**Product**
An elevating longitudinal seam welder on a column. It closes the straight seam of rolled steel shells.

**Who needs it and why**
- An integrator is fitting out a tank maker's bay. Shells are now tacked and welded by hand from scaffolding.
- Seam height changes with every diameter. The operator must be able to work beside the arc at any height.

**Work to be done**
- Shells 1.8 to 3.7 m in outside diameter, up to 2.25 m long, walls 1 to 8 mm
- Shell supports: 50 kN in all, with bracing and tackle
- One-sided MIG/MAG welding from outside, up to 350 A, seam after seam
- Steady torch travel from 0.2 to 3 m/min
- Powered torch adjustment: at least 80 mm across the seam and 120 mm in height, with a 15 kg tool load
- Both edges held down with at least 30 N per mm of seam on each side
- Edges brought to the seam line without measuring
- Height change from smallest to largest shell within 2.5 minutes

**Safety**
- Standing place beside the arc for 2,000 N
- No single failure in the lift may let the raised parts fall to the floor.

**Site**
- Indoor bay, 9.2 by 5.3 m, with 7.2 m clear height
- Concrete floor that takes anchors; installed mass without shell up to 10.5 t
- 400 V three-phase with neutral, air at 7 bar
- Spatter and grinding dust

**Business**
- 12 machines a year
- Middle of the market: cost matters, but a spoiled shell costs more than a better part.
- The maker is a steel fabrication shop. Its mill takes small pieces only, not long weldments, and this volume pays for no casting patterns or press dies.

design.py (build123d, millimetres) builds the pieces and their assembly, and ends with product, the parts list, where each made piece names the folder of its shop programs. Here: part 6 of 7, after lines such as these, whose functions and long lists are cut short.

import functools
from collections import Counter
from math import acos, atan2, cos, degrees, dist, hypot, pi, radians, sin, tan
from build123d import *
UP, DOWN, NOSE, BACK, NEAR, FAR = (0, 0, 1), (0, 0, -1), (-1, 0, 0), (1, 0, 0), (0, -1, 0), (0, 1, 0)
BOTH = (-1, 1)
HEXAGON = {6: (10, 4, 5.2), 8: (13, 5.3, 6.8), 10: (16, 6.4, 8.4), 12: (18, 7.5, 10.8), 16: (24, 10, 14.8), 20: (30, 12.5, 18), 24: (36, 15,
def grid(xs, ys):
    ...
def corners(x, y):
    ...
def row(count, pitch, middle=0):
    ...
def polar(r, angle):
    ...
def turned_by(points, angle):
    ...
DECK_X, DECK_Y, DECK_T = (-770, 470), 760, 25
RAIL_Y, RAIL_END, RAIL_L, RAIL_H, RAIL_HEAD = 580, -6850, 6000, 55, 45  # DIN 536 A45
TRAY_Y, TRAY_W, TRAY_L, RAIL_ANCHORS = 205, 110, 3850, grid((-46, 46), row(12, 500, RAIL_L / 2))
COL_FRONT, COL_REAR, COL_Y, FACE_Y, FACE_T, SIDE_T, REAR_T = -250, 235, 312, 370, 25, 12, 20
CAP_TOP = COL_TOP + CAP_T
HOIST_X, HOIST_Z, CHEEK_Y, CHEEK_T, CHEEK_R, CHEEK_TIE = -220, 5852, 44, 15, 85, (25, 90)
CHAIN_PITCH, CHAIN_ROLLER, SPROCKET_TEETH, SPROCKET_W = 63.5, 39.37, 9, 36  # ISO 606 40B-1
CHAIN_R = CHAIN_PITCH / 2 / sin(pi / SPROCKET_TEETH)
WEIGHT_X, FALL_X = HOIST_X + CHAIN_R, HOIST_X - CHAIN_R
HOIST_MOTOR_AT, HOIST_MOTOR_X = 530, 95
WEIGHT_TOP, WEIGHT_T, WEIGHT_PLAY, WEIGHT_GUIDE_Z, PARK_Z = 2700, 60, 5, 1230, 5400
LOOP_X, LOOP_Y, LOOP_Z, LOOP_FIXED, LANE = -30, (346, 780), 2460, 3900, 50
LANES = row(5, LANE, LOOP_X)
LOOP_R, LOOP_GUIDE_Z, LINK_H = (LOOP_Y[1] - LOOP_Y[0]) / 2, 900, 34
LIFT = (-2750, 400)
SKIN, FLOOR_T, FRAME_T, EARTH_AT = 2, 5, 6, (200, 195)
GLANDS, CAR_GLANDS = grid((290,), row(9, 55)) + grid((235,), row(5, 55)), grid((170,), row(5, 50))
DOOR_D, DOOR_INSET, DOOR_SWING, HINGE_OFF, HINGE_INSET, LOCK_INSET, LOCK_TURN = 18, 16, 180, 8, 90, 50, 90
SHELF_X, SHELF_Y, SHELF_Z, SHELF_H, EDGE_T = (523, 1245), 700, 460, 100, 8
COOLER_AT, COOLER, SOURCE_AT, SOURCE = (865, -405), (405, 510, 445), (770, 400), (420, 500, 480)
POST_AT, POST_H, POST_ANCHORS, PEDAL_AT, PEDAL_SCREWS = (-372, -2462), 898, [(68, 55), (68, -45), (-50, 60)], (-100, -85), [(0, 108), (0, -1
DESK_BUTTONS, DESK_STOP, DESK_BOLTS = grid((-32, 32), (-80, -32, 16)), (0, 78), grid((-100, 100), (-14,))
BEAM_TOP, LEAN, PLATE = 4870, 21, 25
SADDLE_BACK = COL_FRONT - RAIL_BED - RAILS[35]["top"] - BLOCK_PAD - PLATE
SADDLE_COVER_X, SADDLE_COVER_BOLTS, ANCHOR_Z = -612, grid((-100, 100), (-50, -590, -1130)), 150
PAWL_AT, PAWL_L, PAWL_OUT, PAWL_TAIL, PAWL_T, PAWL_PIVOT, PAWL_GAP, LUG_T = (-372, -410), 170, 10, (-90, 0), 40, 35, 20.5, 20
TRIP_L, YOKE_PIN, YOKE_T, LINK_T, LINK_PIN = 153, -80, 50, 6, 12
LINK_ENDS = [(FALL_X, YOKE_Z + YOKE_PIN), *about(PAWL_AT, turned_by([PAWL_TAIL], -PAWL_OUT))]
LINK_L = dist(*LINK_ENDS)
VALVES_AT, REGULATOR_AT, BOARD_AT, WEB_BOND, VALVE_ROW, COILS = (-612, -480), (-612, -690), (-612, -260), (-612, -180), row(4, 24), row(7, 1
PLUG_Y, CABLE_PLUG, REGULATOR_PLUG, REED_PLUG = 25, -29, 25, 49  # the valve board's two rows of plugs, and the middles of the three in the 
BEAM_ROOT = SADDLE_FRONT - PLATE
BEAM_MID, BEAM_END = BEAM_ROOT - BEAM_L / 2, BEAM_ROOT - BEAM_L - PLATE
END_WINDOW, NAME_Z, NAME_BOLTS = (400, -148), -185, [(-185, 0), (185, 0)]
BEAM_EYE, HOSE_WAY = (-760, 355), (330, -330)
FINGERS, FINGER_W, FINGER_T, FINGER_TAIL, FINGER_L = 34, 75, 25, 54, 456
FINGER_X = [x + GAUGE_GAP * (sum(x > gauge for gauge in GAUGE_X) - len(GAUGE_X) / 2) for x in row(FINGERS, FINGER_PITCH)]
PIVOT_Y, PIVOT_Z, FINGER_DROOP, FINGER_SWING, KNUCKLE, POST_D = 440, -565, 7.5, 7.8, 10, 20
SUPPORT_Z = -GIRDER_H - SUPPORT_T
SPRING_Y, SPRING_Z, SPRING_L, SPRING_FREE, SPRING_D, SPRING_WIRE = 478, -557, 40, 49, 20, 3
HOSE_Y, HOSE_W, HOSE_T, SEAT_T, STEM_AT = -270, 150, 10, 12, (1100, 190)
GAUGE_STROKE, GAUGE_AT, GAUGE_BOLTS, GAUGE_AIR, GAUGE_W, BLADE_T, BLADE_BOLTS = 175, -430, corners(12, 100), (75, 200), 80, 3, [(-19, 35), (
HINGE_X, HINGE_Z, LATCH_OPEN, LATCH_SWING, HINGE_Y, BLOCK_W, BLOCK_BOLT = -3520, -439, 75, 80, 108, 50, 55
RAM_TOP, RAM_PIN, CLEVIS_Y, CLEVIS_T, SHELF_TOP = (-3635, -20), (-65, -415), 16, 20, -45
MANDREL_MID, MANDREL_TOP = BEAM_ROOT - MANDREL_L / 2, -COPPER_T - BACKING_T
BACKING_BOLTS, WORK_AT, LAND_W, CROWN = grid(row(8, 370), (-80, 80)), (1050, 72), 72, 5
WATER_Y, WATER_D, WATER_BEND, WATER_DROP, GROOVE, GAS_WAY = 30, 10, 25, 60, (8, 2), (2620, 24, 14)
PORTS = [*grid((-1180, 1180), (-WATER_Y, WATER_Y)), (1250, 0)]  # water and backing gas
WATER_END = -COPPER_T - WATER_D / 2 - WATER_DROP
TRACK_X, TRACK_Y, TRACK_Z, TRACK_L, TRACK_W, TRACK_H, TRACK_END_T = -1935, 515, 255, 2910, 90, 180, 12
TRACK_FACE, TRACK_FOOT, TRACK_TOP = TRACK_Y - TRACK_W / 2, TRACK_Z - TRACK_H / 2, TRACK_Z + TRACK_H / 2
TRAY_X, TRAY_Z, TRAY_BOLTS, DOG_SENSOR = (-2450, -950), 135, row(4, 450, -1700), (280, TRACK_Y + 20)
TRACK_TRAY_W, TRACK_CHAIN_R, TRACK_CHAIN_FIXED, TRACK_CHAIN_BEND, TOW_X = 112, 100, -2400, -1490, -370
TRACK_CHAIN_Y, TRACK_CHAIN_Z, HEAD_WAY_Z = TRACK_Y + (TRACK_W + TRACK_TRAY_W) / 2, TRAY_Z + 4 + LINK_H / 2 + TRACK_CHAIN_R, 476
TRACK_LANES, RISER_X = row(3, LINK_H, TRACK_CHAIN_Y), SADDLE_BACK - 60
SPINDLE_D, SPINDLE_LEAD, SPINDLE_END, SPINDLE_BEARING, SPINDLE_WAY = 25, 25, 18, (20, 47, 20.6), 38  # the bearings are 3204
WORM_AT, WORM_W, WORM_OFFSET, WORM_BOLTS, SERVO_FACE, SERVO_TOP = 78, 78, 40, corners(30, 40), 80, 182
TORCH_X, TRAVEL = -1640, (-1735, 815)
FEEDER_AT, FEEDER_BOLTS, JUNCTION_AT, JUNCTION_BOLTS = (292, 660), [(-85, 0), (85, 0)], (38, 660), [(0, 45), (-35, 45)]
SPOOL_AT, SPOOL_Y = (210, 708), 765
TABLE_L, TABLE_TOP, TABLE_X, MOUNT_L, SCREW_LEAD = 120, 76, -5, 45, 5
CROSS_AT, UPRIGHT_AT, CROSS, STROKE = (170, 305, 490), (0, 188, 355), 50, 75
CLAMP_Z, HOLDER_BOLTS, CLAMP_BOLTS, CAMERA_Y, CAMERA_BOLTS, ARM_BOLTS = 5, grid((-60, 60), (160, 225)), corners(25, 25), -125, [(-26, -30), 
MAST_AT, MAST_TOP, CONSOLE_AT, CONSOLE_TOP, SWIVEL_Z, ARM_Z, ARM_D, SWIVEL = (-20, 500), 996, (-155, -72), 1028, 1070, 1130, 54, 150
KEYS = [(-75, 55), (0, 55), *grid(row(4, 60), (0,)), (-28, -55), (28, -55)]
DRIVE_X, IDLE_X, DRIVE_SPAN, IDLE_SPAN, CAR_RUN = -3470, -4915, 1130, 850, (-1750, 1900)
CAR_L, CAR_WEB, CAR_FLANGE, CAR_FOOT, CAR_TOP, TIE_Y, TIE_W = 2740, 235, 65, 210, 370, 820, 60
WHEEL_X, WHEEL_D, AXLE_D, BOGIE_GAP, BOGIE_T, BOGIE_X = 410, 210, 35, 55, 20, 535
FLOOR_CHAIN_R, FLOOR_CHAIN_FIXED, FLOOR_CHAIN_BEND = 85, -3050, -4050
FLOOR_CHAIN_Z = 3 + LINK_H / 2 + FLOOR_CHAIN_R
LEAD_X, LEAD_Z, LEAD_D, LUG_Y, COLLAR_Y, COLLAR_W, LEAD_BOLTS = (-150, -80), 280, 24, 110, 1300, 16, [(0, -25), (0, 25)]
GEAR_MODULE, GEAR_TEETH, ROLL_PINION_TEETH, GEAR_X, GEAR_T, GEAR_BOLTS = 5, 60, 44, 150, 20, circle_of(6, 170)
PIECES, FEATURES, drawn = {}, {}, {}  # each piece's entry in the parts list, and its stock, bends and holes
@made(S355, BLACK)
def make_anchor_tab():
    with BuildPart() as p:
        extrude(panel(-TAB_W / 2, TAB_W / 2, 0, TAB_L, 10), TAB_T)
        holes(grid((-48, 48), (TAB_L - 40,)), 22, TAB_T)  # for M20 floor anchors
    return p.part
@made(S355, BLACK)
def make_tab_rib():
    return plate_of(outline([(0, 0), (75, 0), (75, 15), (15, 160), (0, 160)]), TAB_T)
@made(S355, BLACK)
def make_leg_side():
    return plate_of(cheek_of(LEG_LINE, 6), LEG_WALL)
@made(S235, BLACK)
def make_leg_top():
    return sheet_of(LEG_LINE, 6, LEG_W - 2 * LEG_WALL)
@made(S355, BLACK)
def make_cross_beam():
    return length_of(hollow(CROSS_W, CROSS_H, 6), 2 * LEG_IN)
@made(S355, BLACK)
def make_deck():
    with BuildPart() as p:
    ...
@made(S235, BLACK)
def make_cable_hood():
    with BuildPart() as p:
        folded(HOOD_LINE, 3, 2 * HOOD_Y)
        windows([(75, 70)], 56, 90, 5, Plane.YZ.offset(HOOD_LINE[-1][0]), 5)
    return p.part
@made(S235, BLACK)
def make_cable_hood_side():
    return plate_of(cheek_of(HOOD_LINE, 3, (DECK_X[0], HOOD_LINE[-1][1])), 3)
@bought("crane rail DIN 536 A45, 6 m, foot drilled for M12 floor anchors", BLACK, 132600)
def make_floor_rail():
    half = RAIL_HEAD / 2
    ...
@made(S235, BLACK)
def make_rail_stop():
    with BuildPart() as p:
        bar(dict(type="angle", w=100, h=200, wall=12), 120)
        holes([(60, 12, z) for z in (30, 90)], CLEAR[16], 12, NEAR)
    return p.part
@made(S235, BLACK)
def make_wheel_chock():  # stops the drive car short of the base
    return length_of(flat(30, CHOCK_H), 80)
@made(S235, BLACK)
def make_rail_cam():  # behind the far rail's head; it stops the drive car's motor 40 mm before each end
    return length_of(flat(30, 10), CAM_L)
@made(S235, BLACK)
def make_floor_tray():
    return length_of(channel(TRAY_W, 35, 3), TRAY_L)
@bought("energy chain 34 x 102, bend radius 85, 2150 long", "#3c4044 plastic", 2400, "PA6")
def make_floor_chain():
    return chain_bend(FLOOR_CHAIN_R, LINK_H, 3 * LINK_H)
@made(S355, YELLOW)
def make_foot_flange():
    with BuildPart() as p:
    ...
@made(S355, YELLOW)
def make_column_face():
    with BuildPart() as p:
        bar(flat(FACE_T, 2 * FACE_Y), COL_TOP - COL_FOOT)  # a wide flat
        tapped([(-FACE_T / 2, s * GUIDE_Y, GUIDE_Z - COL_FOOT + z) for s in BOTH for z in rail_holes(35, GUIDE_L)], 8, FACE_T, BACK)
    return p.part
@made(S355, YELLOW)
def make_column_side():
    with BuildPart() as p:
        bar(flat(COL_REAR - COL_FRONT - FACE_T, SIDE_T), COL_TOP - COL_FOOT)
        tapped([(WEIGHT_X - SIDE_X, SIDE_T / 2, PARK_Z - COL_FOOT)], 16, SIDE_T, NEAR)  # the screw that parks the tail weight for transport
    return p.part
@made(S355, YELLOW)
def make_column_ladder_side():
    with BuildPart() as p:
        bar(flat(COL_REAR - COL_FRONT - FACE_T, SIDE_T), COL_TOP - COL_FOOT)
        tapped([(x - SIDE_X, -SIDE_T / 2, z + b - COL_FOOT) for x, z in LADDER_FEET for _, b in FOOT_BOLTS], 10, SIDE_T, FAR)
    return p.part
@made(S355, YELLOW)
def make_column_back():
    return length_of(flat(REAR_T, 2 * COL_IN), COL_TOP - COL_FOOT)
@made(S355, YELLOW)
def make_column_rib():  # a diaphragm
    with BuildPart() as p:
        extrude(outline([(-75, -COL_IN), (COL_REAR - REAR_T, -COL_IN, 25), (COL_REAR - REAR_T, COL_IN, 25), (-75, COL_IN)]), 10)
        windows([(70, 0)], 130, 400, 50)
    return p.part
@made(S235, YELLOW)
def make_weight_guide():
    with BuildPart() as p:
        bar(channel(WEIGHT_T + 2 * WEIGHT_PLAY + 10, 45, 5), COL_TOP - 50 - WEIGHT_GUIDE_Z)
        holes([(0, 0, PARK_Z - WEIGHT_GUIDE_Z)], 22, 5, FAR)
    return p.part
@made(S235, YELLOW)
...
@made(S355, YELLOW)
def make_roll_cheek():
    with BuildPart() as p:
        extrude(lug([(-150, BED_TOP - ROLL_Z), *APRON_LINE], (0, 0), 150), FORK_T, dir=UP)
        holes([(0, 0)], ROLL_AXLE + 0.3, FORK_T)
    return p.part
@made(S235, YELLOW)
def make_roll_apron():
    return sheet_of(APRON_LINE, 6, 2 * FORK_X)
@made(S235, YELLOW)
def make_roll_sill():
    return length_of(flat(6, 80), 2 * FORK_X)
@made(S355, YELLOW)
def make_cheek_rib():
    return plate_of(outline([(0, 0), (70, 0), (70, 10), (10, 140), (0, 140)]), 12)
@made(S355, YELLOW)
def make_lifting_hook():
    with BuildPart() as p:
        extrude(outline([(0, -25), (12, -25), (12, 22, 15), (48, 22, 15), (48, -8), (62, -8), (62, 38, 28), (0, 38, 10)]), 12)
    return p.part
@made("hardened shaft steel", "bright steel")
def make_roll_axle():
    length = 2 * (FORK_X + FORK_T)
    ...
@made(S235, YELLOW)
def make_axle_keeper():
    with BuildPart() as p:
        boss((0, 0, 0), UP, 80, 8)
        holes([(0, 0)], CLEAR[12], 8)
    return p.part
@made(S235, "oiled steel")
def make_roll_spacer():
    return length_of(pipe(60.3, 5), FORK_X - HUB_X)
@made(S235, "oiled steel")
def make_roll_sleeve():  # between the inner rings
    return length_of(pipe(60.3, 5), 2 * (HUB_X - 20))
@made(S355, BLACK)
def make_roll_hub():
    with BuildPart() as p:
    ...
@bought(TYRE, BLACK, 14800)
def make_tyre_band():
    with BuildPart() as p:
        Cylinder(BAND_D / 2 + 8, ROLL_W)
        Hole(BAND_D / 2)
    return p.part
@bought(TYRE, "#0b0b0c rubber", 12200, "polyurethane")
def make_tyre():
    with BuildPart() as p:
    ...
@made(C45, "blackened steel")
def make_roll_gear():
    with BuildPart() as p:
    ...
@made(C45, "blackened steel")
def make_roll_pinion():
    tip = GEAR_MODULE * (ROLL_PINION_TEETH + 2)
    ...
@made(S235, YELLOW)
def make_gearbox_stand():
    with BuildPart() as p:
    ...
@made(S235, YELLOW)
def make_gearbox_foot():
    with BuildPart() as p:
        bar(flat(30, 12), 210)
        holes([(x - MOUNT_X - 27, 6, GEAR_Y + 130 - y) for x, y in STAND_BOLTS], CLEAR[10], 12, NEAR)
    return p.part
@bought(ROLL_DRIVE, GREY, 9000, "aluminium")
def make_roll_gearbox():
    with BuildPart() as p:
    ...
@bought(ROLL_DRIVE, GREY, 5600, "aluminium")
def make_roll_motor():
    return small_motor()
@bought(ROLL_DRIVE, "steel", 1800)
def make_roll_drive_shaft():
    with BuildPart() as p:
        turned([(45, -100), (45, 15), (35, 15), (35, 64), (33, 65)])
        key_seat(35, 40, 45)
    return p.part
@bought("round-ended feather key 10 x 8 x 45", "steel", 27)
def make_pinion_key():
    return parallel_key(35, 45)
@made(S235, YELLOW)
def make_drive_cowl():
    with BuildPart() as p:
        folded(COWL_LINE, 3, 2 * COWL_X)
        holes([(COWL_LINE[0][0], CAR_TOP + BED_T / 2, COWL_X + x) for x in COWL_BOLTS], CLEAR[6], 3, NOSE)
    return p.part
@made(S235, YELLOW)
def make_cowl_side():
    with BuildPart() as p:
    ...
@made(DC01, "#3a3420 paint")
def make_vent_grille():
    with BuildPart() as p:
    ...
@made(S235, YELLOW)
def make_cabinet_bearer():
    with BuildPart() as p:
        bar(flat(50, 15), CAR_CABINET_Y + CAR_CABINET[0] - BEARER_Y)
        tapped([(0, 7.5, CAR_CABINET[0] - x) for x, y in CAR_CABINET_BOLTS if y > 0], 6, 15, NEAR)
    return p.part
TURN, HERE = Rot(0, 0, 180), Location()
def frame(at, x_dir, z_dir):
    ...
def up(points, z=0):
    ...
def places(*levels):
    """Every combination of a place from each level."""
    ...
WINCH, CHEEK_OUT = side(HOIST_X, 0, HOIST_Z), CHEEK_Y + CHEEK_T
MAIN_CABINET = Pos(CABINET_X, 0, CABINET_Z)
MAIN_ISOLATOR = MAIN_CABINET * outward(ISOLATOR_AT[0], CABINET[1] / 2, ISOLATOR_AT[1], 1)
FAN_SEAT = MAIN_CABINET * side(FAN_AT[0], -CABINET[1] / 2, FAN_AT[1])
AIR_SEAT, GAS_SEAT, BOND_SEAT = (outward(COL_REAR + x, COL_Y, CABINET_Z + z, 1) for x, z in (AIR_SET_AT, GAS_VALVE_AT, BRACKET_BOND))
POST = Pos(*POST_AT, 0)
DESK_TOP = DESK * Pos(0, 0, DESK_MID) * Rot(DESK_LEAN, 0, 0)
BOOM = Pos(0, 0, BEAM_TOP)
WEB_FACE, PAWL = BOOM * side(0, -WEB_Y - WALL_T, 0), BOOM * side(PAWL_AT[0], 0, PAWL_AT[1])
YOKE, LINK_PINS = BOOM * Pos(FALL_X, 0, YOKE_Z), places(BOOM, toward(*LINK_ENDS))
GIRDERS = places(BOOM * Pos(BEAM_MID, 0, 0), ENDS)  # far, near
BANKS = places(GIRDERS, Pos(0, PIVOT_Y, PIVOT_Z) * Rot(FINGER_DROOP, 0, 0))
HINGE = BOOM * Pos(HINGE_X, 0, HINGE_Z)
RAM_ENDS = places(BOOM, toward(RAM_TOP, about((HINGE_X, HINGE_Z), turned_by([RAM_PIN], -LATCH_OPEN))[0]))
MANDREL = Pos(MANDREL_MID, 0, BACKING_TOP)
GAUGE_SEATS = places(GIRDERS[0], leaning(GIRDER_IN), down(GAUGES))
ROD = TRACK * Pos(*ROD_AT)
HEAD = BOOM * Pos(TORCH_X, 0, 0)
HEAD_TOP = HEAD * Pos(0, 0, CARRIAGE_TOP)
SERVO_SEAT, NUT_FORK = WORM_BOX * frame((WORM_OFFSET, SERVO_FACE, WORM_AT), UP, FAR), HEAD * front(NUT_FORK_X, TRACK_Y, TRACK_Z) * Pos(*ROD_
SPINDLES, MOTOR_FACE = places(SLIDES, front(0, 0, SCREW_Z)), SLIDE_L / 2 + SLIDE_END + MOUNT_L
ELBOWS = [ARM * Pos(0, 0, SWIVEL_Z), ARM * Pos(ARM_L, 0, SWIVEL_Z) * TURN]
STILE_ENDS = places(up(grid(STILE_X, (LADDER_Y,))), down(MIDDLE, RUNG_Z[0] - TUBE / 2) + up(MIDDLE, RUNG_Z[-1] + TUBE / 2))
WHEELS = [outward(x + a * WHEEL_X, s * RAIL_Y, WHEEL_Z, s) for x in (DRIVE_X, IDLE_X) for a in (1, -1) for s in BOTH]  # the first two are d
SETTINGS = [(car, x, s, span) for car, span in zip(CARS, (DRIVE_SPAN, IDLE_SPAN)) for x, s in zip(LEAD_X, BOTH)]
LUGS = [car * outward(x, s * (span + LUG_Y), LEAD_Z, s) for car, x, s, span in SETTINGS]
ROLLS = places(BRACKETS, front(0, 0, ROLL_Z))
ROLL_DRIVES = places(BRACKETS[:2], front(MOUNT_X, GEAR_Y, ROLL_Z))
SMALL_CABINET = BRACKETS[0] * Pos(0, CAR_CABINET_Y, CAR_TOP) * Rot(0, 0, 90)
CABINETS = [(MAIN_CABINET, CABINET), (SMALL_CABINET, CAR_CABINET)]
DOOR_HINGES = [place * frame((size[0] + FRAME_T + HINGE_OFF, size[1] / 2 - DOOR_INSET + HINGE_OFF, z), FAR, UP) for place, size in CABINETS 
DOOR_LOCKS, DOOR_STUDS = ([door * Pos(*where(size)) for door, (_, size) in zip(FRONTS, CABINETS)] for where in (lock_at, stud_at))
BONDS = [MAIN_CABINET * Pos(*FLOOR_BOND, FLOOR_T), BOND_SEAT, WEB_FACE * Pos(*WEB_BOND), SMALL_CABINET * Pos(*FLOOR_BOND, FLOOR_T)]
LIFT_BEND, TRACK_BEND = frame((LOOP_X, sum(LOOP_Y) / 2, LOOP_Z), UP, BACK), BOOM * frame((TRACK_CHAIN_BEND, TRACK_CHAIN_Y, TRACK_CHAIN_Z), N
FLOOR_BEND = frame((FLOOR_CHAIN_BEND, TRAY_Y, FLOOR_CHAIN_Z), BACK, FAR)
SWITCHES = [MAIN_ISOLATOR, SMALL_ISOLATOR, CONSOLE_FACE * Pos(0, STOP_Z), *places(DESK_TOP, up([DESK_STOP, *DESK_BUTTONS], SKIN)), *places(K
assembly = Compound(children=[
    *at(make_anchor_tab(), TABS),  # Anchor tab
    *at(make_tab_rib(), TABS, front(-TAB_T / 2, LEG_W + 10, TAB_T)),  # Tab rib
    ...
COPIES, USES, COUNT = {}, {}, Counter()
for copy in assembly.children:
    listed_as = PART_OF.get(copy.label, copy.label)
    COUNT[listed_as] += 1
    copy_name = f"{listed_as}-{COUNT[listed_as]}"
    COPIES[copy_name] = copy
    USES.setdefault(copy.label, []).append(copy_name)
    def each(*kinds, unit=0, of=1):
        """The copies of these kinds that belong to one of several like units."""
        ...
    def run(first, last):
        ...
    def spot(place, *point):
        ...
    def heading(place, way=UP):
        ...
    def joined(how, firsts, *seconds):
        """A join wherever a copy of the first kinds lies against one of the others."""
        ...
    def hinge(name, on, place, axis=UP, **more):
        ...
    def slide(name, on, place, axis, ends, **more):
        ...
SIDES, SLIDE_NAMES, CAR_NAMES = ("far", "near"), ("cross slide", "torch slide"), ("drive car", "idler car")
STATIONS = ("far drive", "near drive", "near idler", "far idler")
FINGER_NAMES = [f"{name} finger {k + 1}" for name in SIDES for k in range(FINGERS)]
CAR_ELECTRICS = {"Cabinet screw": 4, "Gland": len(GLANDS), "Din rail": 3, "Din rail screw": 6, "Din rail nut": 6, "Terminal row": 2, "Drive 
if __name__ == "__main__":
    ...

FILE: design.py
    bond = [each("Bond washer", "Bond screw", unit=k, of=len(BONDS)) for k in range(len(BONDS))]
    in_main = {kind: each(kind)[:k] for kind, k in CAR_ELECTRICS.items()}
    in_car = {kind: each(kind)[k:] for kind, k in CAR_ELECTRICS.items()}
    on_desk = {"switches": ["Emergency stop-2", *each("Push button")[:len(DESK_BUTTONS)]], "nuts": each("Panel nut")[3:4 + len(DESK_BUTTONS)]}
    on_keypad = {"switches": each("Push button")[-len(KEYS):], "nuts": each("Panel nut")[len(SWITCHES) - len(KEYS):len(SWITCHES)]}
    DOOR_NAMES, DOORS, LOCK_NUTS = ("cabinet door", "car cabinet door"), each("Cabinet front", "Car cabinet front"), each("Panel nut")[len(SWITCHES):]
    AXLES, BEDS = each("Driven axle", "Wheel axle"), each("Drive bed", "Idler bed")
    COWL_GRILLES, COWL_GRILLE_NUTS, COWL_GRILLE_SCREWS = each("Vent grille")[:-1], each("Vent nut")[:-2], each("Vent screw")[:-2]
    WHEEL_SET = ("Wheel inner ring", "Rail wheel", "Wheel key", AXLES)

    bodies = {
        "column": [],
        "sprocket": each(*run("Hoist inner ring", "Lift sprocket")),
        "tail weight": ["Tail weight-1", "Chain anchor-1", "Anchor nut-1"],
        "boom": each(*run("Saddle back", "End knee rail"), "Ram pivot-1", "Ram pivot nut-1", bond[2], each("Square plug")[len(STILE_ENDS):]),
        "pawl": ["Pawl-1"],
        **{name.lower(): each(name) for name in ("Lift energy chain", "Track chain", "Floor chain")},
        "chain anchor": each("Boom anchor", "Anchor yoke"),
        "pawl link": each(*run("Pawl link", "Link nut")),
        **{name: each(*run("Finger", "Tip screw"), unit=k, of=len(FINGER_NAMES)) for k, name in enumerate(FINGER_NAMES)},
        "latch": each(*run("Latch plate", "Latch trunnion"), "Ram pivot-2", "Ram pivot nut-2"),
        "latch cylinder": ["Latch cylinder-1"],
        "latch rod": ["Latch rod-1"],
        **{f"gauge {k + 1}": each(*run("Gauge rod", "Blade screw"), unit=k, of=3) for k in range(3)},
        "carriage": each(*run("Carriage plate", "Mast swivel")) + each("Swivel screw", *run("Slide body", "Slide motor screw"), of=2),
        "carriage spindle": each(*run("Carriage spindle", "Worm wheel")),
        **{f"{name} screw": each(*run("Ball screw", "Slide motor shaft"), unit=k, of=2) for k, name in enumerate(SLIDE_NAMES)},
        "cross slide": each(*run("Slide table", "Table screw"), of=2) + each("Knee side", "Knee front") + each(*run("Slide body", "Slide motor screw"), unit=1, of=2),
        "torch slide": each(*run("Slide table", "Table screw"), unit=1, of=2) + each(*run("Tool plate", "Seam camera")),
        "console arm": each(*run("Arm elbow", "Console arm")),
        **{name: each(DOORS, "Door hinge", "Door lock", LOCK_NUTS, "Earth stud", "Earth stud nut", unit=k, of=2) for k, name in enumerate(DOOR_NAMES)},
        **{f"{name} lock": each("Lock cam", unit=k, of=2) for k, name in enumerate(DOOR_NAMES)},
        "console": each(*run("Console swivel", "Keypad"), "Emergency stop-1", "Panel nut-3", *on_keypad.values()) + each("Swivel screw", unit=1, of=2),
        **{name: each(*run("Car beam", "Wheel outer ring"), unit=k, of=2) for k, name in enumerate(CAR_NAMES)},
        "driven wheels": each(*WHEEL_SET, of=4) + each(*run("Short torque tube", "Travel shaft")),
        **{f"wheel {k + 1}": each(*WHEEL_SET, unit=k, of=8) for k in range(2, 8)},
        **{f"{name} lead screw": each("Lead screw", "Lead collar", unit=k, of=4) for k, name in enumerate(STATIONS)},
        **{f"{name} bracket": each(*run("Nut lug", "Roll inner ring"), BEDS, unit=k, of=4) for k, name in enumerate(STATIONS)},
        **{f"{name} roll": each(*run("Roll outer ring", "Tyre"), unit=k, of=4) for k, name in enumerate(STATIONS)},
        **{f"{name} pinion": each(*run("Roll drive shaft", "Pinion set screw"), unit=k, of=2) for k, name in enumerate(STATIONS[:2])},
    }
    for k in range(2):
        bodies[f"{SIDES[k]} hose"] = each("Hose face", unit=k, of=2)
        bodies[f"{STATIONS[k]} roll"] += each("Roll gear", "Gear screw", unit=k, of=2)
        bodies[f"{STATIONS[k]} bracket"] += each(*run("Gearbox stand", "Cowl screw"), COWL_GRILLES, COWL_GRILLE_NUTS, COWL_GRILLE_SCREWS, unit=k, of=2)
        bodies[f"{STATIONS[k + 2]} bracket"] += each("Roll apron", unit=k, of=2)
    bodies["drive car"] += each(*run("Travel gearbox", "Tie grommet"))
    bodies["near idler bracket"] += ["Screw cover-1"]
    bodies["far drive bracket"] += each(*run("Cabinet bearer", "Car cabinet frame"), each("Frame hinge")[2:], *in_car.values(), bond[3], "Isolator-2", "Panel nut-2", "Vent grille-5", each("Vent nut")[-2:], each("Vent screw")[-2:])

    # ------------------------------------------------------------ welds, press fits and clamps
    COLUMN_WALLS, GIRDER_CHORDS = "Column face, Column side, Column ladder side, Column back", "Track girder top, Girder top, Girder floor"
    GIRDER_WALLS = ("Gauge wall", "Trough wall", "Girder wall", "Platform girder wall")
    WELDS = [
        ("Leg side", "Anchor tab", "Tab rib", "Leg top", "Cross beam"), ("Anchor tab", "Tab rib"), ("Deck", "Cross beam", "Leg top", "Cable hood"), ("Cable hood side", "Cable hood", "Cross beam"),
        (COLUMN_WALLS, "Foot flange", "Column cap", "Column gusset", "Column rib"), ("Column face", "Catch strip"), ("Column back", "Cable rail"), ("Drive cheek, Bearing cheek", "Cheek tie", "Column face", "Column cap"),
        ("Column side, Column ladder side", "Column face", "Column back", "Weight guide", "Weight rest", "Lifting ear", "Lift stop", "Stop gusset", "Loop bracket", "Loop guide", "Shelf arm", "Cabinet bracket"), ("Column cap", "Cap eye", "Lifting ear"),
        ("Stile", "Rung", "Ladder stay"), ("Ladder stay", "Ladder pad"), ("Cage hoop", "Stile-2", "Cage bar"), ("Shelf edge", "Shelf arm", "Shelf", "Shelf rib"), ("Shelf", "Shelf rib"),
        ("Cabinet shell", "Cabinet floor", "Cabinet roof", "Cabinet frame"), ("Car cabinet shell", "Car cabinet floor", "Car cabinet roof", "Car cabinet frame"),
        ("Cabinet frame, Car cabinet frame", "Frame hinge"), ("Cabinet front, Car cabinet front", "Door hinge"),
        ("Post foot", "Pedal hood", "Pedal hood back", "Control post"), ("Pedal hood", "Pedal hood back"), ("Desk tray", "Control post", "Desk side"),
        ("Saddle back, Saddle front", "Saddle top", "Saddle floor", "Saddle web", "Saddle side"), ("Saddle back", "Anchor block", "Yoke guide", "Loop arm", "Pawl lug"), ("Saddle front", "Jack block"),
        ("Striker rib", "Saddle back", "Loop arm", "Striker pad"), ("Lift stop", "Stop gusset", "Limit plate"), ("Weight guide", "Weight rest"),
        (GIRDER_CHORDS, "Beam flange", *GIRDER_WALLS, "Girder rib", "Girder end"), ("Beam flange, Girder rib, Girder end", *GIRDER_WALLS), ("Ram shelf", "End plate", "Ram ear"),
        ("Mandrel root, Nose flange", "Mandrel top", "Mandrel floor", "Mandrel side"), ("Mandrel side", "Mandrel top", "Mandrel floor"), ("Mandrel nose", "Nose pin", "Nose lug"),
        ("Pedestal post", "Pedestal foot", "Pedestal rib", "Pedestal head"), ("Pedestal foot", "Pedestal rib"), ("Latch rib", "Latch plate", "Latch trunnion"),
        ("Seat rib", "Support plate", "Hose seat"), ("Girder floor", "Setting bracket"),
        ("Stringer", "Joist", "Front outrigger", "Outrigger", "Sill bearer"), ("Joist", "Platform strut"), ("Platform pad", "Front outrigger", "Outrigger"),
        ("Tread plate", "Stringer", "Joist", "Guard stub"), ("Tread sill", "Tread plate", "Sill bearer", "Front outrigger", "Outrigger"),
        ("Platform brace", "Platform pad-4", "Front outrigger"), ("Guard rail, End rail", "Guard stub", "Guard post"), ("Guard rail", "End rail"), ("Guard post", "Knee rail", "End knee rail"),
        ("Carriage plate", "Carriage rib", "Carriage top", "Carriage arm", "Nut fork"), ("Carriage top", "Carriage arm", "Chain bracket", "Tow arm", "Spool stand"), ("Mast", "Mast foot", "Mast head", "Mast rib"),
        ("Knee side", "Knee front"), ("Console side", "Console front", "Console back", "Console top"),
        ("Floor rail", "Wheel chock"), ("Floor rail-2", "Rail cam"), ("Car beam", "Car tie", "Keeper strip", "Bogie plate", "Torque plate"), ("Bogie plate", "Wheel guard", "Sensor bridge"),
        ("Nut lug", "Lug gusset"), ("Roll cheek", "Roll sill", "Cheek rib", "Lifting hook", "Roll apron"),
        ("Drive bed, Idler bed", "Roll cheek", "Nut lug", "Lug gusset", "Cheek rib", "Cabinet bearer", "Screw cover"), ("Gearbox stand", "Gearbox foot"), ("Drive cowl", "Cowl side"),
    ]
    PRESSED = [
        ("Hoist outer ring", "Bearing cheek"), ("Hoist inner ring", "Hoist shaft"), ("Hinge bush", "Hinge block"), ("Bar stop pin", "Knuckle bar"),
        ("Slide inner ring", "Ball screw"), ("Spindle inner ring-1", "Carriage spindle"), ("Wheel inner ring", AXLES), ("Torque pin", "Short torque tube", "Long torque tube"), ("Roll hub", "Roll outer ring", "Tyre band"),
        ("Round plug", "Cage bar"), ("Square plug", "Stile", "Guard rail"), ("End rail", each("Square plug")[len(STILE_ENDS) + 2::3]), ("Mast grommet", "Mast"), ("Post grommet-1", "Control post"), ("Post grommet-2", "Desk tray"),
        ("Tie grommet", "Car tie"), ("Bed grommet", "Drive bed"), ("Din rail nut", "Cabinet shell", "Car cabinet shell"), ("Vent nut", "Cowl side", "Car cabinet shell"), ("Console nut", "Console front"),
        ("Earth stud", "Cabinet front", "Car cabinet front"), ("Fan nut", "Cabinet shell"), ("Elbow cap", "Arm elbow"),
    ]
    CLAMPED = [("Din rail", *run("Terminal row", "Safety relay")), ("Lead collar", "Lead screw"), ("Slide coupling", "Ball screw", "Slide motor shaft")]
    joins = [join for how, seams in (("weld", WELDS), ("press", PRESSED), ("clamp", CLAMPED)) for seam in seams for join in joined(how, *seam)]
    # Screws in gears, pinions, knuckle posts, bearing caps and gearbox flanges go in with threadlocker, which is not listed as a join
    joins += joined("glue", "Touch glass", "Touch panel") + joined("solder", "Water union", "Cooling tube")

    # ------------------------------------------------------------ axes
    def ram_stroke(top, pin, *angles):
        """How far a cylinder runs out from its first angle to each of the others."""
        lengths = [hypot(x - top[0], z - top[1]) for angle in angles for x, z in turned_by([pin], angle)]
        return sorted(round(length - lengths[0], 2) for length in lengths[1:])

    SPREADS = [(TIE_Y - NUT_IN - span, COLLAR_Y - NUT_OUT - span) for *_, span in SETTINGS]
    IDLE_RUN = (RAIL_END + BOGIE_X - IDLE_X, DRIVE_X + CAR_RUN[1] - 2 * BOGIE_X - IDLE_X)
    TRIP_STROKE = round(LINK_ENDS[0][1] - PAWL_AT[1] - (LINK_L ** 2 - (FALL_X - PAWL_AT[0] - PAWL_TAIL[0]) ** 2) ** 0.5, 2)
    # Mandrel height (50 mm, the nose plate going down as far) and tip spacing (31 to 67 mm; 5 to 40 with the mandrel raised) are set with spanners from outside, and listed as fixed
    joints = [
        slide("lift", "column", BOOM * Pos(COL_FRONT, 0, 0), UP, LIFT, moves="boom"),
        hinge("sprocket", "column", WINCH),
        slide("tail weight", "column", Pos(WEIGHT_X, 0, WEIGHT_TOP), DOWN, LIFT),
        slide("lift energy chain", "column", Pos(LOOP_X, LOOP_Y[0], LOOP_Z), UP, [end / 2 for end in LIFT]),
        slide("track chain", "boom", Pos(*spot(TRACK_BEND)), BACK, [end / 2 for end in TRAVEL], lifts_off=True),  # it lies in its tray, as does the floor chain
        slide("floor chain", "column", Pos(*spot(FLOOR_BEND)), BACK, [end / 2 for end in CAR_RUN], lifts_off=True),
        hinge("pawl", "boom", PAWL, range=[0, PAWL_OUT], holds_by="load"),  # the chain's pull holds it out
        slide("chain anchor", "boom", BOOM * Pos(FALL_X, 0, ANCHOR_Z - 50), UP, (-TRIP_STROKE, 0)),
        hinge("pawl link", "chain anchor", LINK_PINS[0], FAR),
        *[hinge(f"{name} fingers", "boom", bank, BACK, moves=f"{name} hose", range=[0, FINGER_SWING], flexes=face) for name, bank, face in zip(SIDES, BANKS, each("Hose face"))],
        *[hinge(name, "boom", pivot, BACK, range=[0, FINGER_SWING]) for name, pivot in zip(FINGER_NAMES, places(BANKS, up(grid(FINGER_X, (0,)))))],
        hinge("latch", "boom", HINGE, FAR, range=[-LATCH_OPEN, LATCH_SWING - LATCH_OPEN]),
        hinge("latch cylinder", "boom", RAM_ENDS[0], FAR),
        slide("latch rod", "latch cylinder", RAM_ENDS[1], UP, ram_stroke((RAM_TOP[0] - HINGE_X, RAM_TOP[1] - HINGE_Z), RAM_PIN, -LATCH_OPEN, -LATCH_SWING, 0)),
        *[slide(f"gauge {k + 1}", "boom", seat, NEAR, (0, GAUGE_STROKE)) for k, seat in enumerate(GAUGE_SEATS)],
        slide("carriage", "boom", HEAD * Pos(0, TRACK_FACE, TRACK_Z), BACK, TRAVEL),
        hinge("carriage spindle", "boom", ROD * Pos(0, 0, TRACK_L)),
        slide("cross slide", "carriage", SPINDLES[0], UP, (-CROSS, CROSS), after={"torch slide": STROKE}),
        slide("torch slide", "cross slide", SPINDLES[1], UP, (-STROKE, STROKE), after={f"{name} fingers": FINGER_SWING for name in SIDES}),  # the controller lowers the torch only between shut fingers
        *[hinge(f"{name} screw", on, spindle) for name, on, spindle in zip(SLIDE_NAMES, ("carriage", "cross slide"), SPINDLES)],
        hinge("console arm", "carriage", ELBOWS[0], range=[-SWIVEL, SWIVEL], holds_by=["Mast swivel-1", "Arm elbow-1"]),
        hinge("console", "console arm", ELBOWS[1], range=[-SWIVEL, SWIVEL], holds_by=["Console swivel-1", "Arm elbow-2"], after={"console arm": -45}),  # to turn right round it is swung clear of the head
        *[hinge(name, on, DOOR_HINGES[2 * k], range=[0, DOOR_SWING], holds_by=[f"Frame hinge-{2 * k + 1}", f"Door hinge-{2 * k + 1}"], after={f"{name} lock": LOCK_TURN})
          for k, (name, on) in enumerate(zip(DOOR_NAMES, ("column", "far drive bracket")))],
        *[hinge(f"{name} lock", name, DOOR_LOCKS[k], range=[0, LOCK_TURN], holds_by=each("Door lock", "Lock cam", unit=k, of=2)) for k, name in enumerate(DOOR_NAMES)],
        slide("drive car", "column", Pos(DRIVE_X, 0, RAIL_H), BACK, CAR_RUN, after={"idler car": IDLE_RUN[0]}, lifts_off=True),
        slide("idler car", "column", Pos(IDLE_X, 0, RAIL_H), BACK, IDLE_RUN, after={"drive car": CAR_RUN[1]}, lifts_off=True),  # pushed by hand, or towed by the shell that lies on both cars; the shell is not drawn
        hinge("driven wheels", "drive car", Pos(*spot(WHEELS[0])), FAR),
        *[hinge(f"wheel {k + 1}", CAR_NAMES[k // 4], Pos(*spot(WHEELS[k])), FAR) for k in range(2, 8)],
        *[slide(f"{name} bracket", CAR_NAMES[k // 2], LUGS[k], UP, SPREADS[k], holds_by=each("Lead nut", "Lead screw", unit=k, of=4)) for k, name in enumerate(STATIONS)],
        *[hinge(f"{name} lead screw", CAR_NAMES[k // 2], LUGS[k]) for k, name in enumerate(STATIONS)],
        *[hinge(f"{name} roll", f"{name} bracket", Pos(*spot(roll)), BACK) for name, roll in zip(STATIONS, ROLLS)],
        *[hinge(f"{name} pinion", f"{name} bracket", Pos(*spot(drive)), BACK) for name, drive in zip(STATIONS, ROLL_DRIVES)],
    ]
    stops = [
        *[{"joint": "lift", "at": end, "between": [striker, buffer]} for end, striker, buffer in zip(LIFT, ("Striker pad-1", "Loop arm-1"), each("Lift buffer"))],
        {"joint": "pawl", "at": 0, "between": ["Anchor yoke-1", "Anchor block-1"]},
        {"joint": "pawl", "at": PAWL_OUT, "between": ["Pawl-1", "Column face-1"]},
        *[{"joint": "carriage", "at": end, "between": ["Carriage rib-1", buffer]} for end, buffer in zip(TRAVEL, each("Track buffer"))],
        {"joint": "drive car", "at": CAR_RUN[1], "between": ["Rail wheel-1", "Wheel chock-1"]},
    ]
    loops = [{"between": pair_of, "at": spot(ends[1]), "axis": FAR} for pair_of, ends in ((["pawl link", "pawl"], LINK_PINS), (["latch rod", "latch"], RAM_ENDS))]
    couples = [
        {"follows": "sprocket", "drive": "lift", "ratio": -degrees(1 / CHAIN_R), "cable": True},
        {"follows": "tail weight", "drive": "lift", "ratio": 1, "cable": True},
        *[{"follows": name, "drive": axis, "ratio": 0.5, "cable": True} for name, axis in (("lift energy chain", "lift"), ("track chain", "carriage"), ("floor chain", "drive car"))],
        {"follows": "carriage spindle", "drive": "carriage", "ratio": -360 / SPINDLE_LEAD, "between": ["Carriage spindle-1", "Spindle nut-1"], "unit": True},
        *[{"follows": f"{name} screw", "drive": name, "ratio": -360 / SCREW_LEAD, "between": each("Ball screw", "Ball nut", unit=k, of=2), "unit": True} for k, name in enumerate(SLIDE_NAMES)],
        *[{"follows": f"wheel {k + 1}" if k else "driven wheels", "drive": CAR_NAMES[k // 4], "ratio": degrees(2 / WHEEL_D), "between": [f"Rail wheel-{k + 1}", f"Floor rail-{k % 2 + 1}"], "friction": True}
          for k in (0, *range(2, 8))],
        *[{"follows": f"{name} lead screw", "drive": f"{name} bracket", "ratio": -360 / SCREW_LEAD, "between": each("Lead screw", "Lead nut", unit=k, of=4), "unit": True} for k, name in enumerate(STATIONS)],
        *[{"follows": f"{name} pinion", "drive": f"{name} roll", "ratio": -GEAR_TEETH / ROLL_PINION_TEETH, "between": each("Roll pinion", "Roll gear", unit=k, of=2)} for k, name in enumerate(STATIONS[:2])],
    ]
    followers = [{"joint": name, "between": [f"Finger-{k + 1}", f"Hose face-{k // FINGERS + 1}"], "toward": -1} for k, name in enumerate(FINGER_NAMES)]
    springs = [{"copy": name, "from": [body, spot(COPIES[name].location)], "to": ["boom", spot(COPIES[name].location, 0, 0, length)]}
               for names, movers, length in ((each("Finger spring"), FINGER_NAMES, SPRING_L), (each("Trip spring"), ["chain anchor"], TRIP_L)) for name, body in zip(names, movers)]
    drives = [
        {"joint": "lift", "by": ["Hoist gearbox-1", "Hoist output-1"], "rated": 46000, "peak": 69000, "speed": 17, "brake": True},  # 4.3 kN m on the sprocket's radius
        {"joint": "carriage", "by": ["Carriage gearbox-1", "Worm wheel-1"], "rated": 1250, "peak": 2000, "speed": 62},  # the servo drive limits the spindle's torque to 9 N m
        *[{"joint": name, "by": each("Slide motor", "Slide motor shaft", unit=k, of=2), "rated": 900, "peak": 1350, "speed": 40, "brake": True} for k, name in enumerate(SLIDE_NAMES)],
        *[{"joint": f"{name} fingers", "by": each("Hose back", "Hose face", unit=k, of=2), "rated": 38000, "peak": 43500, "speed": 6} for k, name in enumerate(SIDES)],  # at 7 and 8 bar: 36 kgf a cm of seam from each bank
        {"joint": "latch", "by": ["Latch cylinder-1", "Latch rod-1"], "rated": 540, "peak": 720, "speed": 30},  # open, where its weight asks most; it falls to 165 when shut, where the weight asks nothing
        *[{"joint": f"gauge {k + 1}", "by": each("Gauge cylinder", "Gauge rod", unit=k, of=3), "rated": 190, "peak": 250, "speed": 300} for k in range(3)],
        {"joint": "drive car", "by": ["Travel gearbox-1", "Travel shaft-1"], "rated": 1240, "peak": 1900, "speed": 68},
        *[{"joint": f"{name} roll", "by": each("Roll gearbox", "Roll drive shaft", unit=k, of=2), "rated": 460, "peak": 700, "speed": 8} for k, name in enumerate(STATIONS[:2])],
    ]

    # ------------------------------------------------------------ cables, hoses and chains
    def on(body, place, *points):
        return [(body, (place * Pos(*p)).position) for p in points]

    fixed, lifted, carried, towed = (functools.partial(on, *where) for where in (("column", HERE), ("boom", BOOM), ("carriage", HEAD), ("drive car", Pos(DRIVE_X, 0, 0))))

    def lead(d, finish, *legs, bend=None):
        """A cable through the corners given, with a bend at each."""
        way = [corner for leg in legs for corner in leg]
        runs = [b - a for (_, a), (_, b) in zip(way, way[1:])]
        through = [(*way[0], runs[0])]
        for (body, p), a, b in zip(way[1:-1], runs, runs[1:]):
            r = min(bend or 4 * d, 0.49 * a.length, 0.49 * b.length)
            through += [(body, p - a.normalized() * r, a), (body, p + b.normalized() * r, b)]
        return {"d": d, "finish": finish, "through": [[body, [round(v, 1) for v in p], [round(v, 3) for v in along.normalized()]] for body, p, along in [*through, (*way[-1], runs[-1])]]}

    def terminal(name, x=0, body="column"):
        """From a terminal on a device's lower shoulder out into the cabinet."""
        _, y, z = FEATURES[COPIES[name].label]["holes"][0]["at"]
        return on(body, COPIES[name].location, (x, y, z), (x, y, 195))

    def gland(k, device, x=0, hole=(0, 0)):
        """hole: where it passes a sealing insert for several thin cables."""
        return terminal(device, x) + on("column", MAIN_CABINET * Pos(*hole), (*GLANDS[k], 85), (*GLANDS[k], -130))

    def car_gland(k, device, x=0, hole=(0, 0)):
        return terminal(device, x, "far drive bracket") + on("far drive bracket", SMALL_CABINET * Pos(*hole), (*CAR_GLANDS[k], 60), (*CAR_GLANDS[k], LEAD_Z - CAR_TOP))

    def riser(y, low, high):
        return fixed((COL_REAR + 30, y, low), (COL_REAR + 30, y, high))

    def round_bracket(z):
        return fixed((640, COL_Y - 60, z), (640, COL_Y + 23, z))

    def half_turn(body, place, r, lane):
        return on(body, place, *[(*polar(r / cos(pi / 12), a), lane) for a in range(105, 270, 30)])

    def straight_runs(d, finish, body, place, r, lane, start, end):
        return [lead(d, finish, start, on(body, place, (0, r, lane))), lead(d, finish, on(body, place, (0, -r, lane)), end, bend=20)]

    def hanging(lane):
        return fixed((LANES[lane], LOOP_Y[0], LOOP_FIXED + 10)) + half_turn("lift energy chain", LIFT_BEND, LOOP_R, LANES[lane] - LOOP_X)

    def to_saddle(lane, y, low):
        """Up the column's back, through the lift's energy chain, and into the saddle."""
        x, z, across = LANES[lane], LOOP_FIXED + 200 - 22 * lane, row(5, 25, 560)[lane]
        return (riser(y, low, z) + fixed((COL_REAR + 30, LOOP_Y[0], z), (x, LOOP_Y[0], z)) + hanging(lane)
                + lifted((x, LOOP_Y[1], -330), (-200, across, -140), (RISER_X, across, -140)))

    def over_tow_arm(y):
        r = (HEAD_WAY_Z - TRACK_CHAIN_Z - TRACK_CHAIN_R) / 2
        return half_turn("carriage", HEAD * frame((TOW_X, y, HEAD_WAY_Z - r), BACK, FAR), r, 0) + carried((-135, y, HEAD_WAY_Z))

    def to_carriage(lane):
        """Over the drive plate's wing, clipped behind the tray, round its end, and through the carriage's energy chain."""
        y, low, end = TRACK_LANES[lane], TRACK_CHAIN_Z - TRACK_CHAIN_R, TRAY_X[0]
        behind, z = TRACK_CHAIN_Y + TRACK_TRAY_W / 2 + 11, low + 25 * (lane - 1)
        way = [(RISER_X, y, -40), (RISER_X, y, z), (TRAY_X[1] + 100, behind, z), (end + 200, behind, z), (end + 50, y + 130, z), (end - 100, y + 130, z), (end - 100, y, low)]
        return lifted(*way) + half_turn("track chain", TRACK_BEND, TRACK_CHAIN_R, TRACK_CHAIN_Y - y) + over_tow_arm(y)

    def to_mandrel(y, z=-870):
        return lifted((SADDLE_BACK - 115, 260, z), (SADDLE_BACK - 115, y, z), (BEAM_ROOT - 60, y, z))

    def port(x, y, seat=WATER_END):
        return on("boom", MANDREL, (x, y, -168), (x, y, seat - 22))

    def across_saddle(z):
        return lifted((SADDLE_BACK - 115, 300, z), (SADDLE_BACK - 115, -260, z))

    def valve(k, far=True):
        """From a valve to the webs' windows, and through them to the far side."""
        z = VALVES_AT[1] + VALVE_ROW[k]
        return on("boom", WEB_FACE, (VALVES_AT[0] + 60, z, 42), (SADDLE_BACK - 115, z, 42)) + lifted((SADDLE_BACK - 115, 260, z)) * far

    def into_girder(s, z):
        return lifted((SADDLE_BACK - 115, s * HOSE_WAY[0], HOSE_WAY[1] + z), (BEAM_ROOT - 100, s * HOSE_WAY[0], HOSE_WAY[1] + z))

    def to_latch(k, z):
        y = END_WINDOW[0] + 12 * (k - 1)
        return (into_girder(1, 10 * k - 5) + lifted((BEAM_ROOT - 400, y - 40, -230), (BEAM_END + 500, y - 40, -230), (BEAM_END + 150, y, END_WINDOW[1]), (BEAM_END - 25, y, END_WINDOW[1]), (BEAM_END - 25, 130, -85))
                + on("latch cylinder", RAM_ENDS[0], (10 * k - 10, 75, 80), (10 * k - 10, 60, z - 20), (10 * k - 10, 36, z)))

    def to_gauge(seat, s):
        x, y, port_y = 4 * s - GAUGE_AIR[0], GAUGE_AIR[1], 120 + 105 * s
        return (into_girder(1, 24) + lifted((BEAM_ROOT - 400, 320, -270), (spot(seat, x, y, 0)[0], 320, -270))
                + on("boom", seat, (x, y, -60), (x, y, 18), (x, port_y, 18), (1 - GAUGE_W / 2, port_y, 18)))

    def board_plug(x, high):
        """From a plug in the valve board's lower row, straight out."""
        return on("boom", WEB_FACE * Pos(*BOARD_AT), (x, -PLUG_Y, 12), (x, -PLUG_Y, high))

    def tail_of(body, name, end=-55, out=-85):
        return on(body, COPIES[name].location, (0, 0, out), (0, 0, end))

    def door_slack(body, place, size):
        """A bight beside the hinges, which lets the door open right round."""
        x, y, top = size[0] - 30, size[1] / 2 - 55, EARTH_AT[1] + 105
        return on(body, place, (x, y, 90), (x, y, top), (x, EARTH_AT[0] - 50, top))

    def chain():  # the 40B-1 roller chain (355 kN to break, 39 kN at work), drawn as a cord on the pitch circle
        wrap = [["sprocket" if a == 90 else "column", spot(WINCH, *polar(CHAIN_R, a), 0), heading(WINCH, polar(1, a - 90))] for a in range(180, -1, -45)]
        return {"d": CHAIN_ROLLER, "finish": "blackened steel", "through": [["boom", [FALL_X, 0, BEAM_TOP + ANCHOR_Z + 85], UP], *wrap, ["tail weight", [WEIGHT_X, 0, WEIGHT_TOP + 85], DOWN]]}

    RUBBER, EARTH, NEUTRAL, AIR, WATER, LINKS = "black rubber", "#7f9a22 plastic", "#2f62b5 plastic", "#1c2226 plastic", "#26343f rubber", "#14171a plastic"
    FLOOR_RUNS, REGULATOR = row(2, 2 * FLOOR_CHAIN_R, FLOOR_CHAIN_Z), WEB_FACE * Pos(*REGULATOR_AT)
    SOURCE_TOP, SOCKETS = Pos(*SOURCE_AT, SHELF_Z + SOURCE[2]), HEAD_TOP * Pos(*JUNCTION_AT)
    FEEDER, COOLER_SIDE = HEAD_TOP * Pos(*FEEDER_AT), Pos(COOLER_AT[0], COOLER_AT[1] + COOLER[1] / 2, SHELF_Z)
    under_base = lambda y: fixed((DECK_X[1] + 22, y, 1100), (DECK_X[1] + 22, y, 12))
    to_feeder = lambda z: carried((-60, 725, 440 + z), (120, 725, 440 + z)) + on("carriage", FEEDER, (-130, -15, 43 + z), (-72, -15, 43 + z))
    behind_arm = lambda k: on("carriage", SOCKETS, (46, 11 * k - 22, 140), (80 + 5 * k, 11 * k - 22, 140)) + carried((192 + 9 * k, 585, 537), (192 + 9 * k, 470, 537), (192 + 9 * k, 400, 630))
    # Rails. 400 V three-phase, 40 A: five-core mains cable to Terminal row-2, which keeps neutral and earth; the phases go on through Isolator-1, Breaker-1, and Contactor-1 and -2 in series,
    # which feed the power source and Drive breaker-1. 400 V, 10 A from Drive breaker-1: Inverter-1, the roll car, and Servo drive-1 (230 V, with its own neutral lead).
    # 230 V, 6 A from Control breaker-1 (phase and neutral): the cooler and Power supply-1. 24 V, 20 A from Power supply-1, through Fuse module-1: controller, sensors, gas valve and fan (2 A),
    # safety relay (2 A), camera and panel (2 A), and, behind Stop relay-1, the valves and the clamp regulator (2 A; 7 x 0.1 + 0.2) and the slide motors (8 A; 2 x 3).
    # Hoist motor, its brake and encoder: Inverter-1, hoist cable; lowering returns 260 W to Braking resistor-1. Carriage servo and encoder: Servo drive-1, servo cable.
    # Lift sensor-1 and -3 (working limits), the boom anchor's load pin (stops the rise at 43 kN), the air set's pressure switch and the gas valve: controller, sensor cables. Lift sensor-2 and -4 (final limits): Safety relay-1.
    # Slide motors (driver, encoder and brake built in), home sensors, track sensor, camera, touch panel, keypad: junction box, control cable.
    # Valve coils (2 poles each), the latch's reed switches (3: 24 V, shut, open) and the clamp regulator (4: 24 V, 0 V, set and actual pressure): Valve board-1, behind its 1 A fuse;
    # from its 14-pole plug to the controller: valve cable, 14 x 0.5 mm2.
    # Wire feeder: the power source, in the welding lead's bundle. Travel motor and car sensor: Car inverter-1; both roll motors: Car inverter-2; these behind Isolator-2 and Drive breaker-2, car cable (power and fieldbus).
    # Both stop buttons: two channels of Safety relay-1, which drops both contactors and Stop relay-1. Every motor and the arc die, the brakes close, and the valves of hoses and latch spring to their closed centres.
    # Lift and cars run only while their buttons are held. The pedal shuts the fingers at 0.3 bar (100 N each); full pressure takes two buttons, one for each hand.
    # Air, 7 bar: Air set-1, then the valves for gauges and latch, and through Clamp regulator-1 those for the far and the near hose. Backing gas: Gas valve-1.
    cables = [
        chain(),
        # the straight runs of the three energy chains are drawn as round strands side by side
        *[strand for x in LANES for strand in straight_runs(LANE - 2, LINKS, "lift energy chain", LIFT_BEND, LOOP_R, x - LOOP_X, fixed((x, LOOP_Y[0], LOOP_FIXED)), lifted((x, LOOP_Y[1], 0)))],
        *[strand for y in TRACK_LANES for strand in straight_runs(
            LINK_H, LINKS, "track chain", TRACK_BEND, TRACK_CHAIN_R, TRACK_CHAIN_Y - y, lifted((TRACK_CHAIN_FIXED, y, TRACK_CHAIN_Z - TRACK_CHAIN_R)), over_tow_arm(y))],
        *[strand for y in row(3, LINK_H, TRAY_Y) for strand in straight_runs(
            LINK_H, "#3c4044 plastic", "floor chain", FLOOR_BEND, FLOOR_CHAIN_R, y - TRAY_Y, fixed((FLOOR_CHAIN_FIXED, y, FLOOR_RUNS[0])), towed((CAR_WEB + CAR_FLANGE, y, FLOOR_RUNS[1])))],
        # mains, and the wiring of the main cabinet
        lead(18, RUBBER, gland(4, "Terminal row-2", -75), under_base(0), fixed((SHELF_X[1], 0, 12))),
        *[lead(10, RUBBER, on("column", MAIN_ISOLATOR, (0, y, -40), (0, y, -100)), terminal(name, x)[::-1]) for name, x, y in (("Terminal row-2", -60, -5), ("Breaker-1", -15, 5))],
        *[lead(5, NEUTRAL, terminal("Terminal row-2", x), terminal(name, 8)[::-1]) for name, x in (("Control breaker-1", 30), ("Servo drive-1", 45))],
        *[lead(d, RUBBER, terminal(a, x), terminal(b, -x)[::-1]) for d, a, b, x in (
            (10, "Breaker-1", "Contactor-1", 15), (10, "Contactor-1", "Contactor-2", 8), (10, "Contactor-2", "Terminal row-2", 0), (10, "Contactor-2", "Drive breaker-1", 8),
            (8, "Drive breaker-1", "Inverter-1", 8), (8, "Drive breaker-1", "Servo drive-1", 15), (8, "Drive breaker-1", "Terminal row-2", -15), (8, "Inverter-1", "Braking resistor-1", 15),
            (8, "Breaker-1", "Control breaker-1", 0), (6, "Control breaker-1", "Power supply-1", 8), (6, "Power supply-1", "Fuse module-1", 8), (8, "Fuse module-1", "Terminal row-1", -8),
            (6, "Fuse module-1", "Controller-1", 8), (6, "Controller-1", "Safety relay-1", 5), (5, "Safety relay-1", "Contactor-1", 0),
            (5, "Safety relay-1", "Contactor-2", 5), (5, "Safety relay-1", "Terminal row-1", -5), (10, "Controller-1", "Terminal row-1", -30), (6, "Controller-1", "Inverter-1", -22), (6, "Controller-1", "Servo drive-1", 0),
            (5, "Safety relay-1", "Stop relay-1", 5), (6, "Fuse module-1", "Stop relay-1", -5), (6, "Stop relay-1", "Terminal row-1", 0))],
        lead(4, RUBBER, terminal("Fuse module-1"), on("column", FAN_SEAT, (0, -42, -90), (0, -42, -45))),
        # from the cabinet to the hoist, the sensors, the cooler, the post and the power source
        lead(16, RUBBER, gland(0, "Inverter-1", 8), riser(-220, 1500, CAP_TOP + 40), fixed((HOIST_X + 170, -430, CAP_TOP + 45), (HOIST_X + 170, 45 - CHEEK_OUT - HOIST_MOTOR_AT, CAP_TOP + 45))),
        *[lead(5, RUBBER, gland(1, *(("Safety relay-1", 0) if k % 2 else ("Controller-1", 45)), hole),
               riser(-165, 1500, z) + fixed((COL_REAR + 30, COL_Y - 60, z)) if k > 1 else round_bracket(1600) + fixed((x, COL_Y + 23, 1600)), fixed((x, COL_Y + 23, z)), tail_of("column", name))
          for k, (name, hole) in enumerate(zip(each("Lift sensor"), corners(4, 4))) for x, _, z in [spot(COPIES[name].location, 0, 0, -85)]],
        *[lead(5, RUBBER, gland(12, "Controller-1", 60, (0, 4 * s)), round_bracket(1570), on("column", seat, (-130, 50, 23), (-45, 50, 12), (-45, 20, 12))) for seat, s in zip((AIR_SEAT, GAS_SEAT), BOTH)],
        lead(5, RUBBER, gland(12, "Controller-1", 60, (5, 0)), to_saddle(0, 110, 1500), lifted(*[(x, TRACK_LANES[0], z) for x, z in ((RISER_X, -40), (RISER_X, ANCHOR_Z + 58), (FALL_X, ANCHOR_Z + 58))]),
             on("chain anchor", BOOM, (FALL_X, 41, ANCHOR_Z + 58))),  # the load pin
        lead(10, RUBBER, gland(2, "Control breaker-1"), on("column", COOLER_SIDE, (-150, 70, 380), (-150, 0, 380))),
        lead(12, RUBBER, gland(3, "Terminal row-1", 60), under_base(-55), fixed((800, -55, 8), (800, -900, 8)), on("column", POST, (0, 260, 8), (0, 90, 50), (0, 0, 50), (0, 0, POST_H + 20)),
             on("column", DESK_TOP, (*DESK_STOP, -38)), bend=20),
        lead(6, RUBBER, on("column", POST, (PEDAL_AT[0] + 30, 18, 50), (PEDAL_AT[0] + 30, 65, 50), (0, 65, 50), (0, 0, 50), (0, 0, POST_H + 20)), on("column", DESK_TOP, (*DESK_BUTTONS[2], -38)), bend=18),
        lead(18, RUBBER, gland(8, "Terminal row-2", 75), on("column", SOURCE_TOP, (-140, -180, 0))),
        lead(10, RUBBER, gland(11, "Controller-1", 15), on("column", SOURCE_TOP, (-170, -220, 120), (-170, -220, 0))),
        *[lead(4, RUBBER, on("column", DESK_TOP, (*a, -38), (*b, -38))) for a, b in zip(DESK_BUTTONS, [*DESK_BUTTONS[1:], DESK_STOP])],
        # protective earth: both cabinets, their fronts, the column, the saddle and the drive car, each at a bolt of its own on bare metal
        lead(10, EARTH, terminal("Terminal row-2", -82), terminal("Terminal row-1", -82)[::-1]),
        *[lead(5, EARTH, terminal(source, x, body), slack, tail_of(end_body, name, end, 70))
          for body, source, door, cabinet, names in zip(("column", "far drive bracket"), ("Terminal row-1", "Terminal row-3"), DOOR_NAMES, CABINETS, ((bond[0][1], "Earth stud-1"), (bond[3][1], "Earth stud-2")))
          for end_body, name, x, end, slack in zip((body, door), names, (-75, 75), (HEXAGON[8][1], 16), ([], door_slack(body, *cabinet)))],
        lead(10, EARTH, gland(13, "Terminal row-1", -30), round_bracket(1585), tail_of("column", bond[1][1], HEXAGON[8][1], 45)),
        lead(10, EARTH, gland(10, "Terminal row-1", -45), to_saddle(1, 165, 1500), across_saddle(-190), tail_of("boom", bond[2][1], HEXAGON[8][1], 100)),
        lead(6, RUBBER, car_gland(4, "Terminal row-3", -45, (0, 4)), on("drive car", COPIES[each("Earth nut")[0]].location, (0, -80, 80), (0, 0, 80), (0, 0, 11))),
        # control cable, servo cable, welding lead, work lead, water, gas and air
        lead(16, RUBBER, gland(6, "Terminal row-1", 80), to_saddle(0, 110, 1500), to_carriage(2), on("carriage", SOCKETS, (-46, 0, 70))),
        lead(10, RUBBER, gland(9, "Terminal row-1", 45), to_saddle(0, 110, 1500), across_saddle(-150), board_plug(CABLE_PLUG, 80)[::-1]),
        lead(14, RUBBER, gland(7, "Servo drive-1", 15), to_saddle(1, 165, 1500), lifted((RISER_X, TRACK_LANES[0] + 15, -40)), on("boom", SERVO_SEAT, *[(0, y, SERVO_TOP - SERVO_FACE - 40) for y in (107, 45)])),
        lead(20, RUBBER, on("column", SOURCE_TOP, (-60, -200, 0), (-60, -200, 200)), to_saddle(2, 200, 1300), to_carriage(1), to_feeder(0)),
        lead(18, RUBBER, on("column", SOURCE_TOP, (0, -175, 0), (0, -175, 240)), to_saddle(3, 225, 1340), to_mandrel(20, -900), on("boom", MANDREL, (*WORK_AT, -198), (*WORK_AT, MANDREL_TOP - 52))),
        *[lead(8, WATER, on("column", COOLER_SIDE, (x, 0, 300), (x, 120, 300), (x, 120, 700)), to_saddle(4, 250, 1380), *end)
          for x, end in ((-100, (to_mandrel(-WATER_Y), port(*PORTS[2]))), (-60, (to_mandrel(WATER_Y), port(*PORTS[3]))), (-20, (to_carriage(2), to_feeder(25))), (20, (to_carriage(2), to_feeder(40))))],
        lead(8, WATER, port(*PORTS[0])[::-1], port(*PORTS[1])),
        lead(8, AIR, fixed((SHELF_X[1], -30, 12)), under_base(-30)[::-1], to_saddle(4, 270, 1250), to_carriage(2), to_feeder(55)),
        *[lead(8, AIR, fixed((SHELF_X[1], COL_Y + z, 12)), under_base(COL_Y + z)[1:], on("column", seat, (-107, 0, z), (-26, 0, z))) for seat, z in ((AIR_SEAT, 50), (GAS_SEAT, 38))],
        *[lead(8, AIR, on("column", seat, (26, 0, 45), (x, 0, 45)), fixed((*spot(seat, x, 0, 45)[:2], 2700)), to_saddle(4, 270, 2800), *end) for seat, x, end in (
            (GAS_SEAT, 100, (to_mandrel(0), port(*PORTS[4], MANDREL_TOP))), (AIR_SEAT, 85, (across_saddle(-170), on("boom", REGULATOR, (130, 0, 45), (26, 0, 45)))))],
        # in the saddle and the beam
        lead(8, AIR, on("boom", REGULATOR, (26, 0, 45), (80, 0, 45), (80, 145, 12)), on("boom", WEB_FACE * Pos(*VALVES_AT), (45, -65, 12))),
        lead(8, AIR, on("boom", REGULATOR, (-26, 0, 45), (-90, 0, 45), (-90, 145, 12)), on("boom", WEB_FACE * Pos(*VALVES_AT), (-45, -65, 12))),
        *[lead(4, RUBBER, on("boom", WEB_FACE * Pos(*BOARD_AT), (x + 2, PLUG_Y, 12), (x + 2, PLUG_Y, 85)), on("boom", WEB_FACE * Pos(*VALVES_AT), (x, VALVE_ROW[k // 2], 85), (x, VALVE_ROW[k // 2], 60))) for k, x in enumerate(COILS, 1)],
        lead(5, RUBBER, board_plug(REGULATOR_PLUG, 105), on("boom", REGULATOR, (0, 60, 105), (0, 60, 56))),
        *[lead(6, AIR, valve(0), to_gauge(seat, s)) for seat in GAUGE_SEATS for s in BOTH],
        *[lead(8, AIR, valve(1), to_latch(k, z)) for k, z in enumerate((165, 410))],
        lead(4, RUBBER, board_plug(REED_PLUG, 70), across_saddle(-180)[::-1], to_latch(2, 370)),
        lead(8, AIR, valve(2), into_girder(1, -18), on("boom", GIRDERS[0], (*STEM_AT, -390), (*STEM_AT, SUPPORT_Z + 50))),
        lead(8, AIR, valve(3, far=False), into_girder(-1, 0), on("boom", GIRDERS[1], (800, *HOSE_WAY), (*STEM_AT, -390), (*STEM_AT, SUPPORT_Z + 50))),
        # on the carriage
        lead(8, RUBBER, on("carriage", SOCKETS, (46, 10, 93), (96, 10, 93)), on("carriage", SPINDLES[0], (0, 0, MOTOR_FACE + 125))),
        lead(8, RUBBER, behind_arm(0), on("cross slide", SPINDLES[1], (0, 0, MOTOR_FACE + 210), (0, 0, MOTOR_FACE + 125)), bend=50),
        lead(6, RUBBER, behind_arm(1), on("torch slide", HEAD, (62, -8, 620), (62, -8, 300), (20, CAMERA_Y + 25, 200), (20, CAMERA_Y + 25, CLAMP_Z + 140)), bend=50),
        lead(5, RUBBER, behind_arm(2), tail_of("carriage", each("Home sensor")[0], out=-107)),
        lead(5, RUBBER, behind_arm(3), on("cross slide", HEAD, (155, 75, 640), (155, 75, 480), (155, 134, 400)), tail_of("cross slide", each("Home sensor")[1], out=-80)),
        lead(5, RUBBER, behind_arm(4)[:3], tail_of("carriage", "Track sensor-1", out=-150)),
        lead(5, RUBBER, carried((SPOOL_AT[0] - 108, 700, SPOOL_AT[1] - 108)), on("carriage", FEEDER, (-125, -15, 114), (-72, -15, 114))),  # the wire, in its liner
        lead(24, RUBBER, on("carriage", FEEDER, (25, -50, 70), (25, -220, 70)), carried((260, 290, 640)), on("torch slide", HEAD, (42, -10, 640), (42, -10, 330), (0, 0, 190), (0, 0, TORCH_TIP + 705)), bend=110),
